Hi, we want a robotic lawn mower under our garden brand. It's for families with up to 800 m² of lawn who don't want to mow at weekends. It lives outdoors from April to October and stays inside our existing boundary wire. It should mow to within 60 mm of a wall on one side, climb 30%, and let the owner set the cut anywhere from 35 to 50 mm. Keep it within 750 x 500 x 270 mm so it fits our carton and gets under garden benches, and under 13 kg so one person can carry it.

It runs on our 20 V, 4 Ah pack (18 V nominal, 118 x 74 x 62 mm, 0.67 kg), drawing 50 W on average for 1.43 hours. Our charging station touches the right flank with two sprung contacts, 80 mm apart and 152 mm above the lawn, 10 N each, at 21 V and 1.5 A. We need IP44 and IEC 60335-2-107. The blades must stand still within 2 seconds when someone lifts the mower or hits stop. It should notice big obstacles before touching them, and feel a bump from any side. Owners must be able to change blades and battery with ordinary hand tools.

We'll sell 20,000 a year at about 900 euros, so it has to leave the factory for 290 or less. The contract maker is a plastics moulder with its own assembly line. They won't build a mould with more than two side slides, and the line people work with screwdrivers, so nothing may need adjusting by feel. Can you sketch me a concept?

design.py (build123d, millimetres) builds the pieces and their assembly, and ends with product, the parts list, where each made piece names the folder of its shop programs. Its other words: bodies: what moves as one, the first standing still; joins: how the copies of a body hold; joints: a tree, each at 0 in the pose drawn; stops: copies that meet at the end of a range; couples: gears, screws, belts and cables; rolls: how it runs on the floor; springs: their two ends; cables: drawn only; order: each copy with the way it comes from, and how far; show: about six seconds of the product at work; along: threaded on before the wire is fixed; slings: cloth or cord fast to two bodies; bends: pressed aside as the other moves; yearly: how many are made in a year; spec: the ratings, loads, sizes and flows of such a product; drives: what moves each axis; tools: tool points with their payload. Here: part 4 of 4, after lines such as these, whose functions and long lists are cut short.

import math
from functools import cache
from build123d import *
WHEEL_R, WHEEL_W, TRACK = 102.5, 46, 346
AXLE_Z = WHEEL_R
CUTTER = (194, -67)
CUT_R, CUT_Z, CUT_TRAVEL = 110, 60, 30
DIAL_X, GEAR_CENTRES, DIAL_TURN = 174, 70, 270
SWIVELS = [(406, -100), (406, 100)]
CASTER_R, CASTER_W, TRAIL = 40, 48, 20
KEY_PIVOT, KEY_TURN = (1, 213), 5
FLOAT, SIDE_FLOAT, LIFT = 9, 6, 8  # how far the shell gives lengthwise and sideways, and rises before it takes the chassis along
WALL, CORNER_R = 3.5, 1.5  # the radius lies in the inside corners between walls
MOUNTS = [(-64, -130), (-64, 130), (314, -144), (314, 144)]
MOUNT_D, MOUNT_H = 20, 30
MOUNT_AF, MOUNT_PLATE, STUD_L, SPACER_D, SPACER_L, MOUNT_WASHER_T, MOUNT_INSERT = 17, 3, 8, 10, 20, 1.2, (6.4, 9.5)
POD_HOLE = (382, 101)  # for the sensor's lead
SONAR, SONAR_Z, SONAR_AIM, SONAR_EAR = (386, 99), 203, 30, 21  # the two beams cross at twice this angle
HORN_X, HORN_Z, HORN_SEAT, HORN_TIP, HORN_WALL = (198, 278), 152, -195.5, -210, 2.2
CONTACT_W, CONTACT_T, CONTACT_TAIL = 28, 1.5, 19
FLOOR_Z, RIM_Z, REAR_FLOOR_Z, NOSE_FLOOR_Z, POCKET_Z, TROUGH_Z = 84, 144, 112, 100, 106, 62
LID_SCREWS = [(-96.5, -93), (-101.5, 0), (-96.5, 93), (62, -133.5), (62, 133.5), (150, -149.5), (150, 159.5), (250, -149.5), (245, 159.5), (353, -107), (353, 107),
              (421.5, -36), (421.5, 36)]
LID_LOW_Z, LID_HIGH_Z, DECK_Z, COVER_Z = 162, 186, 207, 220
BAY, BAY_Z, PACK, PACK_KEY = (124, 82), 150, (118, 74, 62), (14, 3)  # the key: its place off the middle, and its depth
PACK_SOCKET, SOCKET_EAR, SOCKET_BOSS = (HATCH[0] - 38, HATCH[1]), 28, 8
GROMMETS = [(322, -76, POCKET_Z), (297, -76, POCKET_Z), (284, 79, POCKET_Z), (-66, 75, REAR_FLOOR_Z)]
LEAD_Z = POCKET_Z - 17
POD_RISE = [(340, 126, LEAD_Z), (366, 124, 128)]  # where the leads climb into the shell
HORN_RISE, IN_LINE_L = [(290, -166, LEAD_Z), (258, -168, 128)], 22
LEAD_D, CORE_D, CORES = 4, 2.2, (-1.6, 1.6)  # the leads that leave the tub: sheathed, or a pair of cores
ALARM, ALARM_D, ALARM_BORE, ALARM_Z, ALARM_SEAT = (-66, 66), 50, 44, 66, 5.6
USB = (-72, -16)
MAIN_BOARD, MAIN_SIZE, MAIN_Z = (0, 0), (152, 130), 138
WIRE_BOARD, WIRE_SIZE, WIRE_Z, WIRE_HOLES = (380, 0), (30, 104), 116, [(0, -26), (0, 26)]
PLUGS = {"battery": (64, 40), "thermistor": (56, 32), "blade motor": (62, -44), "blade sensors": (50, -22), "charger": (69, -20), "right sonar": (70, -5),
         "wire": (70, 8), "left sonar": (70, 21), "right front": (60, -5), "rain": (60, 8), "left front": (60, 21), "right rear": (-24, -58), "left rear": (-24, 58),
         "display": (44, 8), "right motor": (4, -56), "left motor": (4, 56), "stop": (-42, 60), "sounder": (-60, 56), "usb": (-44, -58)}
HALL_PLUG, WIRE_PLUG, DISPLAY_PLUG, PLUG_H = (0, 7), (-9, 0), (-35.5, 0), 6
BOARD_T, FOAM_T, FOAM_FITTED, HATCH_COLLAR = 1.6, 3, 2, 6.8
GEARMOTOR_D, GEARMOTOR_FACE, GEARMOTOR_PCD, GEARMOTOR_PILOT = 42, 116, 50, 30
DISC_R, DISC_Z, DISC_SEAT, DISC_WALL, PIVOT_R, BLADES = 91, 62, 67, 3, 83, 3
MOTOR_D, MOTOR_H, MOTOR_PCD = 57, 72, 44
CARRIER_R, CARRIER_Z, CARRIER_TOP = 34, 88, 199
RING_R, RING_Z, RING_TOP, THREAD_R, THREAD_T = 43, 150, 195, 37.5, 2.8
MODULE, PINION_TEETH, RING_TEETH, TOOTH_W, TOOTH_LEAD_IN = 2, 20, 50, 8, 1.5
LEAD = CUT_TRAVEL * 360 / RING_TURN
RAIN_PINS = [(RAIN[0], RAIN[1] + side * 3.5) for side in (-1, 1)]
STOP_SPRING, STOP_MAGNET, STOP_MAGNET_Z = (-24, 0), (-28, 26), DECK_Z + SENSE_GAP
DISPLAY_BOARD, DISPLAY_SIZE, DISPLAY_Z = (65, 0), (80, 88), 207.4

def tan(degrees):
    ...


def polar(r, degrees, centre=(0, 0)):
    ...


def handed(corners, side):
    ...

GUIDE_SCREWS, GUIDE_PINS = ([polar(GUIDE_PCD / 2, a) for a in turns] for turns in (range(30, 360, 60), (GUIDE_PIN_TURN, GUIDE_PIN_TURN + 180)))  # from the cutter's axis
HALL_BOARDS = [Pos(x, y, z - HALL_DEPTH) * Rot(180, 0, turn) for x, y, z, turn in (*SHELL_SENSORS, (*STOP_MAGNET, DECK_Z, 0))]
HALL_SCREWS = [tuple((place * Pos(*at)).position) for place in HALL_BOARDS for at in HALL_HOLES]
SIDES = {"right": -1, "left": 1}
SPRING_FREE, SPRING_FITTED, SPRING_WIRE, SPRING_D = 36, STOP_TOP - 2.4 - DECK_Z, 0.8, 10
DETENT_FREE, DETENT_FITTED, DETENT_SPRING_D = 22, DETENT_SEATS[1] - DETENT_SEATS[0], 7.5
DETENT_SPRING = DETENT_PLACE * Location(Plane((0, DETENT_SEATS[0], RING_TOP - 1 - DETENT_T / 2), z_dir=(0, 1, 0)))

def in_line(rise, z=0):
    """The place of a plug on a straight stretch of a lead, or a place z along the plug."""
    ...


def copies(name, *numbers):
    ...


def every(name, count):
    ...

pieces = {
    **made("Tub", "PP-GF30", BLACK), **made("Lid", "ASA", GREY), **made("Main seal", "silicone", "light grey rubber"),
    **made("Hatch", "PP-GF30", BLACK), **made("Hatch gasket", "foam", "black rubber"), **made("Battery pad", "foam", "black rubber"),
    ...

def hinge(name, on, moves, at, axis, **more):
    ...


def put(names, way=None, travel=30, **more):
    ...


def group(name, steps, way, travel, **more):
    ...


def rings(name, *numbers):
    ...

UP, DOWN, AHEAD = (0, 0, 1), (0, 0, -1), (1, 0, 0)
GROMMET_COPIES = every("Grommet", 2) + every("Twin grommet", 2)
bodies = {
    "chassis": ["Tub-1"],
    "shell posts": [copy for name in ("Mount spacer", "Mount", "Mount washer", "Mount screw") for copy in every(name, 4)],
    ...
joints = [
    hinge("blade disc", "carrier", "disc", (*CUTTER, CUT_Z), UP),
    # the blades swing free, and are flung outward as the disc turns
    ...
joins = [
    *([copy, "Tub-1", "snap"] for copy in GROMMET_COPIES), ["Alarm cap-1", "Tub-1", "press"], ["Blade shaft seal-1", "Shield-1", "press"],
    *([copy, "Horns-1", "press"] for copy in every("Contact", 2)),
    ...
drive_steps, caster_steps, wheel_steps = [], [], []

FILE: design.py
for n, ((name, side), swivel) in enumerate(zip(SIDES.items(), SWIVELS), 1):
    out, back, left, right = (0, side, 0), (0, -side, 0), (0, 1, 0), (0, -1, 0)
    a, b = 2 * n - 1, 2 * n  # this side's two axle bearings and caster halves
    low, high, near, far = range(4 * n - 3, 4 * n + 1)  # its four caster bearings
    clips = copies("Caster circlip", 3 * n - 2, 3 * n - 1, 3 * n)
    bodies[f"{name} wheel"] = [f"{piece}-{n}" for piece in ("Axle", "Gearmotor output", "Axle circlip", "Drive hub", "Rim", "Wheel cover", "Tread", "Wheel washer",
                                   "Wheel nut", "Wheel cap")] + copies("Axle bearing inner", a, b)
    bodies[f"{name} caster"] = [f"Caster arm-{n}", *copies("Caster bearing inner", low, high, near, far), *clips, f"Caster collar-{n}"]
    bodies[f"{name} caster wheel"] = copies("Caster half", a, b) + copies("Caster bearing outer", near, far)
    joints += [hinge(f"{name} wheel", "chassis", f"{name} wheel", (0, side * TRACK / 2, AXLE_Z), left),
               hinge(f"{name} caster swivel", "chassis", f"{name} caster", (*swivel, RIM_Z), UP),
               hinge(f"{name} caster wheel", f"{name} caster", f"{name} caster wheel", (swivel[0] - TRAIL, swivel[1], CASTER_R), left)]
    joins += [[f"Tread-{n}", f"Rim-{n}", "overmould"], [f"Wheel cap-{n}", f"Rim-{n}", "press"], [f"Axle seal-{n}", f"Neck-{n}", "press"],
              [f"Rim-{n}", f"Drive hub-{n}", "overmould"], [f"Wheel cover-{n}", f"Rim-{n}", "weld"], [f"Axle circlip-{n}", f"Axle-{n}", "snap"],
              *([copy, f"Neck-{n}", "press"] for copy in [*copies("Axle bearing outer", a, b), f"Gearmotor-{n}"]),
              [f"Caster half-{a}", f"Caster half-{b}", "weld"], [f"Caster bearing outer-{far}", f"Caster half-{a}", "press"],
              [f"Caster bearing outer-{near}", f"Caster half-{b}", "press"],
              *([copy, "Tub-1", "press"] for copy in copies("Caster bearing outer", low, high)),
              [f"Caster bearing inner-{high}", f"Caster arm-{n}", "press"],
              *([copy, f"Caster arm-{n}", "snap"] for copy in clips), [f"Caster collar-{n}", f"Caster arm-{n}", "press"]]
    drive_steps += group(f"{name} drive", [
        put(f"Neck-{n}"), put(rings("Axle bearing", a), back), put(rings("Axle bearing", b), out), put(f"Axle-{n}", back, 100), put(f"Axle circlip-{n}", out, 50),
        put(f"Axle seal-{n}", out, 50),
        put([f"Gearmotor-{n}", f"Gearmotor output-{n}"], back), put(copies("Gearmotor screw", 3 * n - 2, 3 * n - 1, 3 * n), back), put(f"Neck O-ring-{n}", back, 145)],
                         out, 140)
    drive_steps += [put(copies("Neck screw", low, high, near, far), out)]
    caster_steps += [put(rings("Caster bearing", low), DOWN), put(rings("Caster bearing", high), UP), *group(f"{name} caster", [
        put(f"Caster arm-{n}"), put(clips[0], UP, 50), put(f"Caster collar-{n}", right, 50),
        *group(f"{name} caster wheel", [put(f"Caster half-{a}"), put(f"Caster half-{b}", right), put(rings("Caster bearing", near), right),
                                        put(rings("Caster bearing", far), left)], right, 60),
        put(clips[2], right)], DOWN, 60), put(clips[1], UP)]
    wheel_steps += [*group(f"{name} wheel", [put(f"Drive hub-{n}"), put(f"Rim-{n}", out), put(f"Tread-{n}", in_place="poured"), put(f"Wheel cover-{n}", back)],
                           out, 70), put(f"Wheel washer-{n}", out), put(f"Wheel nut-{n}", out), put(f"Wheel cap-{n}", out)]

order = [
    put("Tub-1"), put(GROMMET_COPIES, DOWN, 60), put(["USB socket-1", "Battery socket-1"], UP, 50), put(every("Socket screw", 4), UP, 50), put("USB flap-1", DOWN),
    *group("alarm", [put("Alarm cap-1"), put("Sounder-1", UP)], DOWN, 40),
    *drive_steps, *caster_steps,
    *group("guide", [put("Guide ring-1"), put("Bellows-1", DOWN, 20)], DOWN, 60), put(every("Guide screw", len(GUIDE_SCREWS)), UP, 60),
    put("Carrier-1", UP, 90), put(["Blade motor-1", "Blade motor rotor-1"], UP, 140),
    *group("shield", [put("Shield-1"), put("Blade shaft seal-1", UP)], DOWN, 40), put(every("Blade motor washer", 4), DOWN), put(every("Blade motor screw", 4), DOWN),
    put("Height ring-1", path=[[0, 0, 38], [0, 0, 30]], lead=-LEAD, at=[*CUTTER, RING_Z]),
    put(["Main board-1", "Wire board-1"], UP, 50), put(every("Main board screw", 4) + every("Wire board screw", 2), UP, 50), put("Main seal-1", UP),
    *group("lid", [
        put("Lid-1"), put([*every("Rain pin", 2), "Vent-1"], UP), put(every("Hall board", len(HALL_BOARDS)), DOWN, 70),
        put(every("Hall board screw", len(HALL_SCREWS)), DOWN, 70),
        put("Dial O-ring-1", UP), put("Pinion-1", DOWN, 90), *group("dial", [put("Dial-1"), put("Scale ring-1", UP)], UP, 30), put("Dial washer-1", DOWN, 90),
        put("Dial screw-1", DOWN, 90),
        *group("detent", [put("Detent-1"), put("Detent spring-1", UP)], DOWN, 60), put(every("Detent screw", 2), DOWN, 70),
        put(["Stop spring-1", "Console gasket-1"], UP),
        *group("console", [
            put("Console-1"), put("Window-1", UP), put("Keypad-1", DOWN), *group("display", [put("Display board-1"), put("Display-1", UP)], DOWN, 30),
            put(every("Display board screw", 4), DOWN),
            *group("stop key", [put("Stop key-1"), put("Stop magnet-1", DOWN)], DOWN, 40)], UP, 40),
        put(every("Console screw", 4), DOWN, 80)], UP, 70),
    put(every("Lid screw", len(LID_SCREWS)), UP, 90),
    put("Hub-1", DOWN), put("Hub washer-1", DOWN), put("Hub screw-1", DOWN),
    *group("disc", [put("Disc-1"), put(every("Blade insert", BLADES), UP), put(every("Blade", BLADES), DOWN), put(every("Blade screw", BLADES), DOWN)], DOWN, 30),
    put("Clamp plate-1", DOWN), put(every("Disc screw", BLADES), DOWN), put("Guard-1", DOWN), put(every("Guard screw", 3), DOWN), *wheel_steps,
    # one half of each plug comes crimped on the shell's lead, and is pushed home from below once the shell is on
    put(["Sonar plug-1", "Charging plug-1"], (0, -1, 0), 80), put("Sonar plug-2", (0, 1, 0), 80),
    *group("shell", [
        put("Skirt-1"), put(every("Shell magnet", 4) + every("Dock magnet", 3) + every("Mount insert", 4), DOWN, 150),
        put(every("Mount", 4) + every("Mount head", 4), DOWN, 140), put(every("Mount spacer", 4), DOWN, 120),
        *group("horns", [put("Horns-1"), put(every("Contact", 2), (0, 1, 0))], (0, -1, 0), 40), put(every("Horn screw", 2), (0, 1, 0)),
        *(step for n, name in enumerate(("Right pod-1", "Left pod-1"), 1)
          for step in group(name[:-2].lower(), [put(name), put(f"Sonar-{n}", DOWN, 40), put(f"Sonar screw-{n}", DOWN, 40)], UP, 50)),
        put(every("Pod screw", 4), DOWN, 150), put("Hood-1", UP, 160), put(every("Hood screw", 8), DOWN, 170), put("Comb-1", DOWN, 50),
        put(every("Comb screw", 4), DOWN, 60)], UP, 200),
    put(every("Mount washer", 4), DOWN, 100), put(every("Mount screw", 4), DOWN, 100),
    *group("pack", [put("Battery-1"), put("Battery pad-1", UP)], DOWN, 90),
    *group("hatch", [put("Hatch-1"), put("Hatch gasket-1", UP)], None, 0, path=[[0, 0, -7], [0, 18, 0], [0, 0, -30]]), put(every("Hatch screw", 4), DOWN),
]


def cable(d, corners, ends_on="chassis", last=0, finish="black rubber"):
    """A lead through corners, bent at each to three and a third diameters; its last corners lie on another body."""
    points, through = [Vector(corner) for corner in corners], []
    legs = [(b - a).normalized() for a, b in zip(points, points[1:])]
    for k, point in enumerate(points):
        body = ends_on if k >= len(points) - last else "chassis"
        ways = legs[max(k - 1, 0):k + 1]
        reach = 3.3 * d * tan(ways[0].get_angle(ways[-1]) / 2)
        through += [[body, [round(v, 1) for v in point + way * reach * sense], [round(v, 3) for v in way]] for way, sense in zip(ways, (-1, 1))]
    return {"d": d, "finish": finish, "through": through}


def from_plug(name, z, dy=0, dx=0):
    x, y = PLUGS[name]
    return (x + dx, y + dy, MAIN_Z + BOARD_T + PLUG_H), (x + dx, y + dy, z)


def through_grommet(n, z, dx=0):
    x, y, _ = GROMMETS[n]
    return (x + dx, y, z), (x + dx, y, LEAD_Z)


def to_hall_board(n, z):
    plug = (HALL_BOARDS[n] * Pos(*HALL_PLUG, BOARD_T + PLUG_H)).position
    return (plug.X, plug.Y, z), plug


def to_plug(rise, dx=0):
    return [Vector(corner) + Vector(dx, 0, 0) for corner in (rise[0], in_line(rise).position)]


def past_plug(rise, dx=0):
    return [Vector(corner) + Vector(dx, 0, 0) for corner in (in_line(rise, IN_LINE_L).position, rise[1])]


def to_pod(side):
    """The lead bows outward, which gives it the slack for the shell's lift and float."""
    return *past_plug(handed(POD_RISE, side)), (360, side * 140, 160), (POD_HOLE[0], side * POD_HOLE[1], 174), (POD_HOLE[0], side * POD_HOLE[1], SONAR_Z - 8.5)


# Supply rails, all on the main board
#   Pack, 18 V (15 to 21), 12 A peak behind a 15 A fuse: from the battery's socket by two cores of 1.5 mm2 and an XT30 plug; the thermistor has a lead of its own.
#     Main switch: a MOSFET that the power key closes and the processor holds. Off, it leaves every rail and bridge dead and draws nothing.
#     Wheel motors: a DRV8313 bridge each, 0.8 A rated and 2 A peak, one cable of three phases, five Hall cores and two for the brake.
#     Wheel brakes: a low-side switch, 60 mA each to hold them open; without current their springs close them.
#     Blade motor: six MOSFETs, 3.6 A rated and 8 A peak, by three cores of 1 mm2; its Hall sensors have a cable beside it.
#     Alarm: a low-side switch, 20 mA. Charging: 21 V and 1.5 A from the two contacts, through a diode and a switch to the pack's side of the main switch.
#   12 V, 0.1 A, linear from the pack: the blade bridge's gates.
#   5 V, 1.5 A, stepped down from the pack or straight from the contacts, so that a flat mower wakes on its station: the two sonars and the USB socket.
#   3.3 V, 0.6 A, stepped down from 5 V: processor, radio, tilt sensor, display and keys (ribbon), wire board, rain pins, motor Hall sensors and five Hall boards.
# The stop key, or any broken core to its Hall board, acts in hardware: it shorts the blade motor's windings, which brakes the disc within a second, and opens the
# wheel bridges, which the processor then chops to brake at 2 A. Half a second later a timer in hardware lets the wheel brakes close.
# Lift, bump, tilt, wheels that run light and a lost wire do the same through the processor.
# A bump is told from a lift by the four pairs of sensors under the shell: a shift of 2 makes a pair differ by 4.5 mT, a lift of 3 takes a third off both.
# The lid's leads have 150 to spare, so that it can be laid aside before they are unplugged; the rain pins' leads end in push-on sleeves
MOTOR_TOP, OVER_RING = CARRIER_Z + WALL + MOTOR_H, RING_TOP + 4.3
RIBBON_X, RIBBON_CORES = DISPLAY_BOARD[0] + DISPLAY_PLUG[0], [1.27 * (k - 7.5) for k in range(16)]
cables = [
    cable(5, [*from_plug("battery", 172), (106, PACK_SOCKET[1], BAY_Z + 9), (PACK_SOCKET[0] - 11, PACK_SOCKET[1], BAY_Z + 9)]),
    cable(2, [*from_plug("thermistor", 164), (110, PACK_SOCKET[1] - 10, BAY_Z + 9), (PACK_SOCKET[0] - 11, PACK_SOCKET[1] - 10, BAY_Z + 9)]),
    *(cable(4.5, [*from_plug(f"{name} motor", 170), (34, side * 82, 170), (56, side * 78, 118), (52, side * 20, AXLE_Z + 8), (GEARMOTOR_D / 2 - 1, side * 20, AXLE_Z)])
      for name, side in SIDES.items()),
    *(cable(d, [*from_plug(plug, 170), *((*polar(r, a, CUTTER), z) for r, z in ((88, OVER_RING), (47, OVER_RING), (28, CARRIER_TOP + 7.5), (-22, CARRIER_TOP + 7.5),
        (-12, MOTOR_TOP)))], "carrier", 1)
      for d, plug, a in ((4.5, "blade motor", 164), (3, "blade sensors", 154))),
    *(cable(1, [*from_plug("display", 165, y), (RIBBON_X - 16, y + 4, 180), (RIBBON_X, y, 192), (RIBBON_X, y, DISPLAY_Z - PLUG_H)], finish="light grey plastic")
      for y in RIBBON_CORES),
    cable(3, [*from_plug("wire", 164), (120, 16, 136), (WIRE_BOARD[0] + WIRE_PLUG[0], 0, 142), (WIRE_BOARD[0] + WIRE_PLUG[0], 0, WIRE_Z + BOARD_T + PLUG_H)]),
    *(cable(3, [*from_plug(f"{name} front", 174), (130, 12 + side * 12, 153), (270, 12 + side * 12, 148), *to_hall_board(n, 132)])
      for n, (name, side) in enumerate(SIDES.items())),
    *(cable(3, [*from_plug(f"{name} rear", 157), *to_hall_board(n, 157)]) for n, name in enumerate(SIDES, 2)),
    cable(3, [*from_plug("stop", 166), *to_hall_board(4, 170)]),
    *(cable(1.4, [*from_plug("rain", 178, y / 3.5), (x, y, 178), (x, y, DECK_Z - 9)]) for x, y in RAIN_PINS),
    *(cable(CORE_D, [*from_plug("sounder", 166, dx=dx), (GROMMETS[3][0] + dx, GROMMETS[3][1], 166), (GROMMETS[3][0] + dx, GROMMETS[3][1], ALARM_Z + ALARM_SEAT + 14)])
      for dx in CORES),
    cable(3, [*from_plug("usb", 164), (-44, -82, 164), (-44, -82, 129), (-44, USB[1], 129), (USB[0] + 5.5, USB[1], 129)]),
    cable(LEAD_D, [*from_plug("right sonar", 168), (120, 6, 144), (270, 6, 124), *through_grommet(0, 126), *to_plug(handed(POD_RISE, -1))]),
    cable(LEAD_D, [*from_plug("left sonar", 168), (120, 30, 144), (256, 30, 124), *through_grommet(2, 126), *to_plug(POD_RISE)]),
    *(cable(LEAD_D, to_pod(side), "shell", 2) for side in SIDES.values()),
    *(cable(CORE_D, [*from_plug("charger", 166, 1.25 * way), (120, -4 + 1.25 * way, 138), (262, -4 + 1.25 * way, 136), *through_grommet(1, 136, dx),
                     *to_plug(HORN_RISE, dx)]) for dx, way in zip(CORES, (-1, 1))),
    *(cable(CORE_D, [*past_plug(HORN_RISE, dx), (x, -170, HORN_Z), (x, HORN_TIP + HORN_WALL + CONTACT_TAIL, HORN_Z)], "shell", 2) for x, dx in zip(HORN_X, CORES)),
]

WHEEL_DRIVE = {"rated": 2.5, "peak": 6, "speed": 210}
product = {
    "name": "Robotic lawn mower", "yearly": 20000, "pieces": pieces, "bodies": bodies, "joins": joins, "joints": joints,
    "stops": [{"joint": "height dial", "at": at, "between": ["Dial-1", "Lid-1"]} for at in (0, DIAL_TURN)]
    + [{"joint": "stop key", "at": 0, "between": ["Stop key-1", "Console-1"]}, {"joint": "stop key", "at": KEY_TURN, "between": ["Stop key-1", "Lid-1"]}]
    + [{"joint": "shell float", "at": at, "between": ["Skirt-1", "Lid-1"]} for at in (-FLOAT, FLOAT)]
    + [{"joint": "shell lift", "at": at, "between": [copy, "Tub-1"]} for at, copy in ((0, "Mount-1"), (LIFT, "Mount washer-1"))],
    "couples": [{"follows": "height ring", "drive": "height dial", "ratio": -PINION_TEETH / RING_TEETH, "between": ["Height ring-1", "Pinion-1"]},
                {"follows": "cutting height", "drive": "height ring", "ratio": LEAD / 360, "between": ["Carrier-1", "Height ring-1"], "starts": 2, "left": True}],
    "bends": [["Detent-1", "Pinion-1"]],
    "slings": [["Bellows-1", "chassis", "carrier"]],  # a rubber boot that is fast to both and never comes taut
    # each buffer is a rubber spring in all directions
    "springs": [{"copy": "Stop spring-1", "from": ["chassis", [*STOP_SPRING, DECK_Z]], "to": ["stop key", [*STOP_SPRING, DECK_Z + SPRING_FITTED]]},
                {"copy": "Detent spring-1", **{end: ["chassis", list((DETENT_SPRING * Pos(Z=z)).position)] for end, z in (("from", 0), ("to", DETENT_FITTED))}}]
    + [{"copy": f"Mount-{n}", "from": ["shell posts", [*at, RIM_Z]], "to": ["shell", [*at, RIM_Z + MOUNT_H - MOUNT_PLATE]]} for n, at in enumerate(MOUNTS, 1)],
    "rolls": {"along": list(AHEAD), "wheels": [["right wheel", "Tread-1"], ["left wheel", "Tread-2"], ["right caster wheel", "Caster half-1", "Caster half-2"],
        ["left caster wheel", "Caster half-3", "Caster half-4"]]},
    "drives": [{"joint": "right wheel", "by": ["Gearmotor-1", "Gearmotor output-1"], **WHEEL_DRIVE},
               {"joint": "left wheel", "by": ["Gearmotor-2", "Gearmotor output-2"], **WHEEL_DRIVE},
               {"joint": "blade disc", "by": ["Blade motor-1", "Blade motor rotor-1"], "rated": 0.2, "peak": 0.4, "speed": 2800 * 6}],
    "tools": [{"on": "Disc-1", "at": [*CUTTER, CUT_Z], "payload_kg": 0}],
    "cables": cables, "order": order,
    "show": [{"move": {"height dial": 200}, "seconds": 1.2},
             {"move": {"roll": 400, "blade disc": 1800}, "seconds": 2, "steady": True},
             {"move": {"shell float": -FLOAT, "blade disc": 2160}, "seconds": 0.4, "steady": True},
             {"move": {"shell float": 0, "roll": 150, "right caster swivel": 180, "left caster swivel": 180, "blade disc": 3600}, "seconds": 1.6, "steady": True},
             {"move": {"stop key": KEY_TURN}, "seconds": 0.4}, {"move": {"stop key": 0}, "seconds": 0.4},
             {"move": {"shell lift": LIFT}, "seconds": 0.4}, {"move": {"shell lift": 0}, "seconds": 0.4}],
    "spec": {"size": [644, 441, 236], "grams": 11940, "volts": 20, "watts": 50, "run_hours": 1.43, "ip": 44},
}
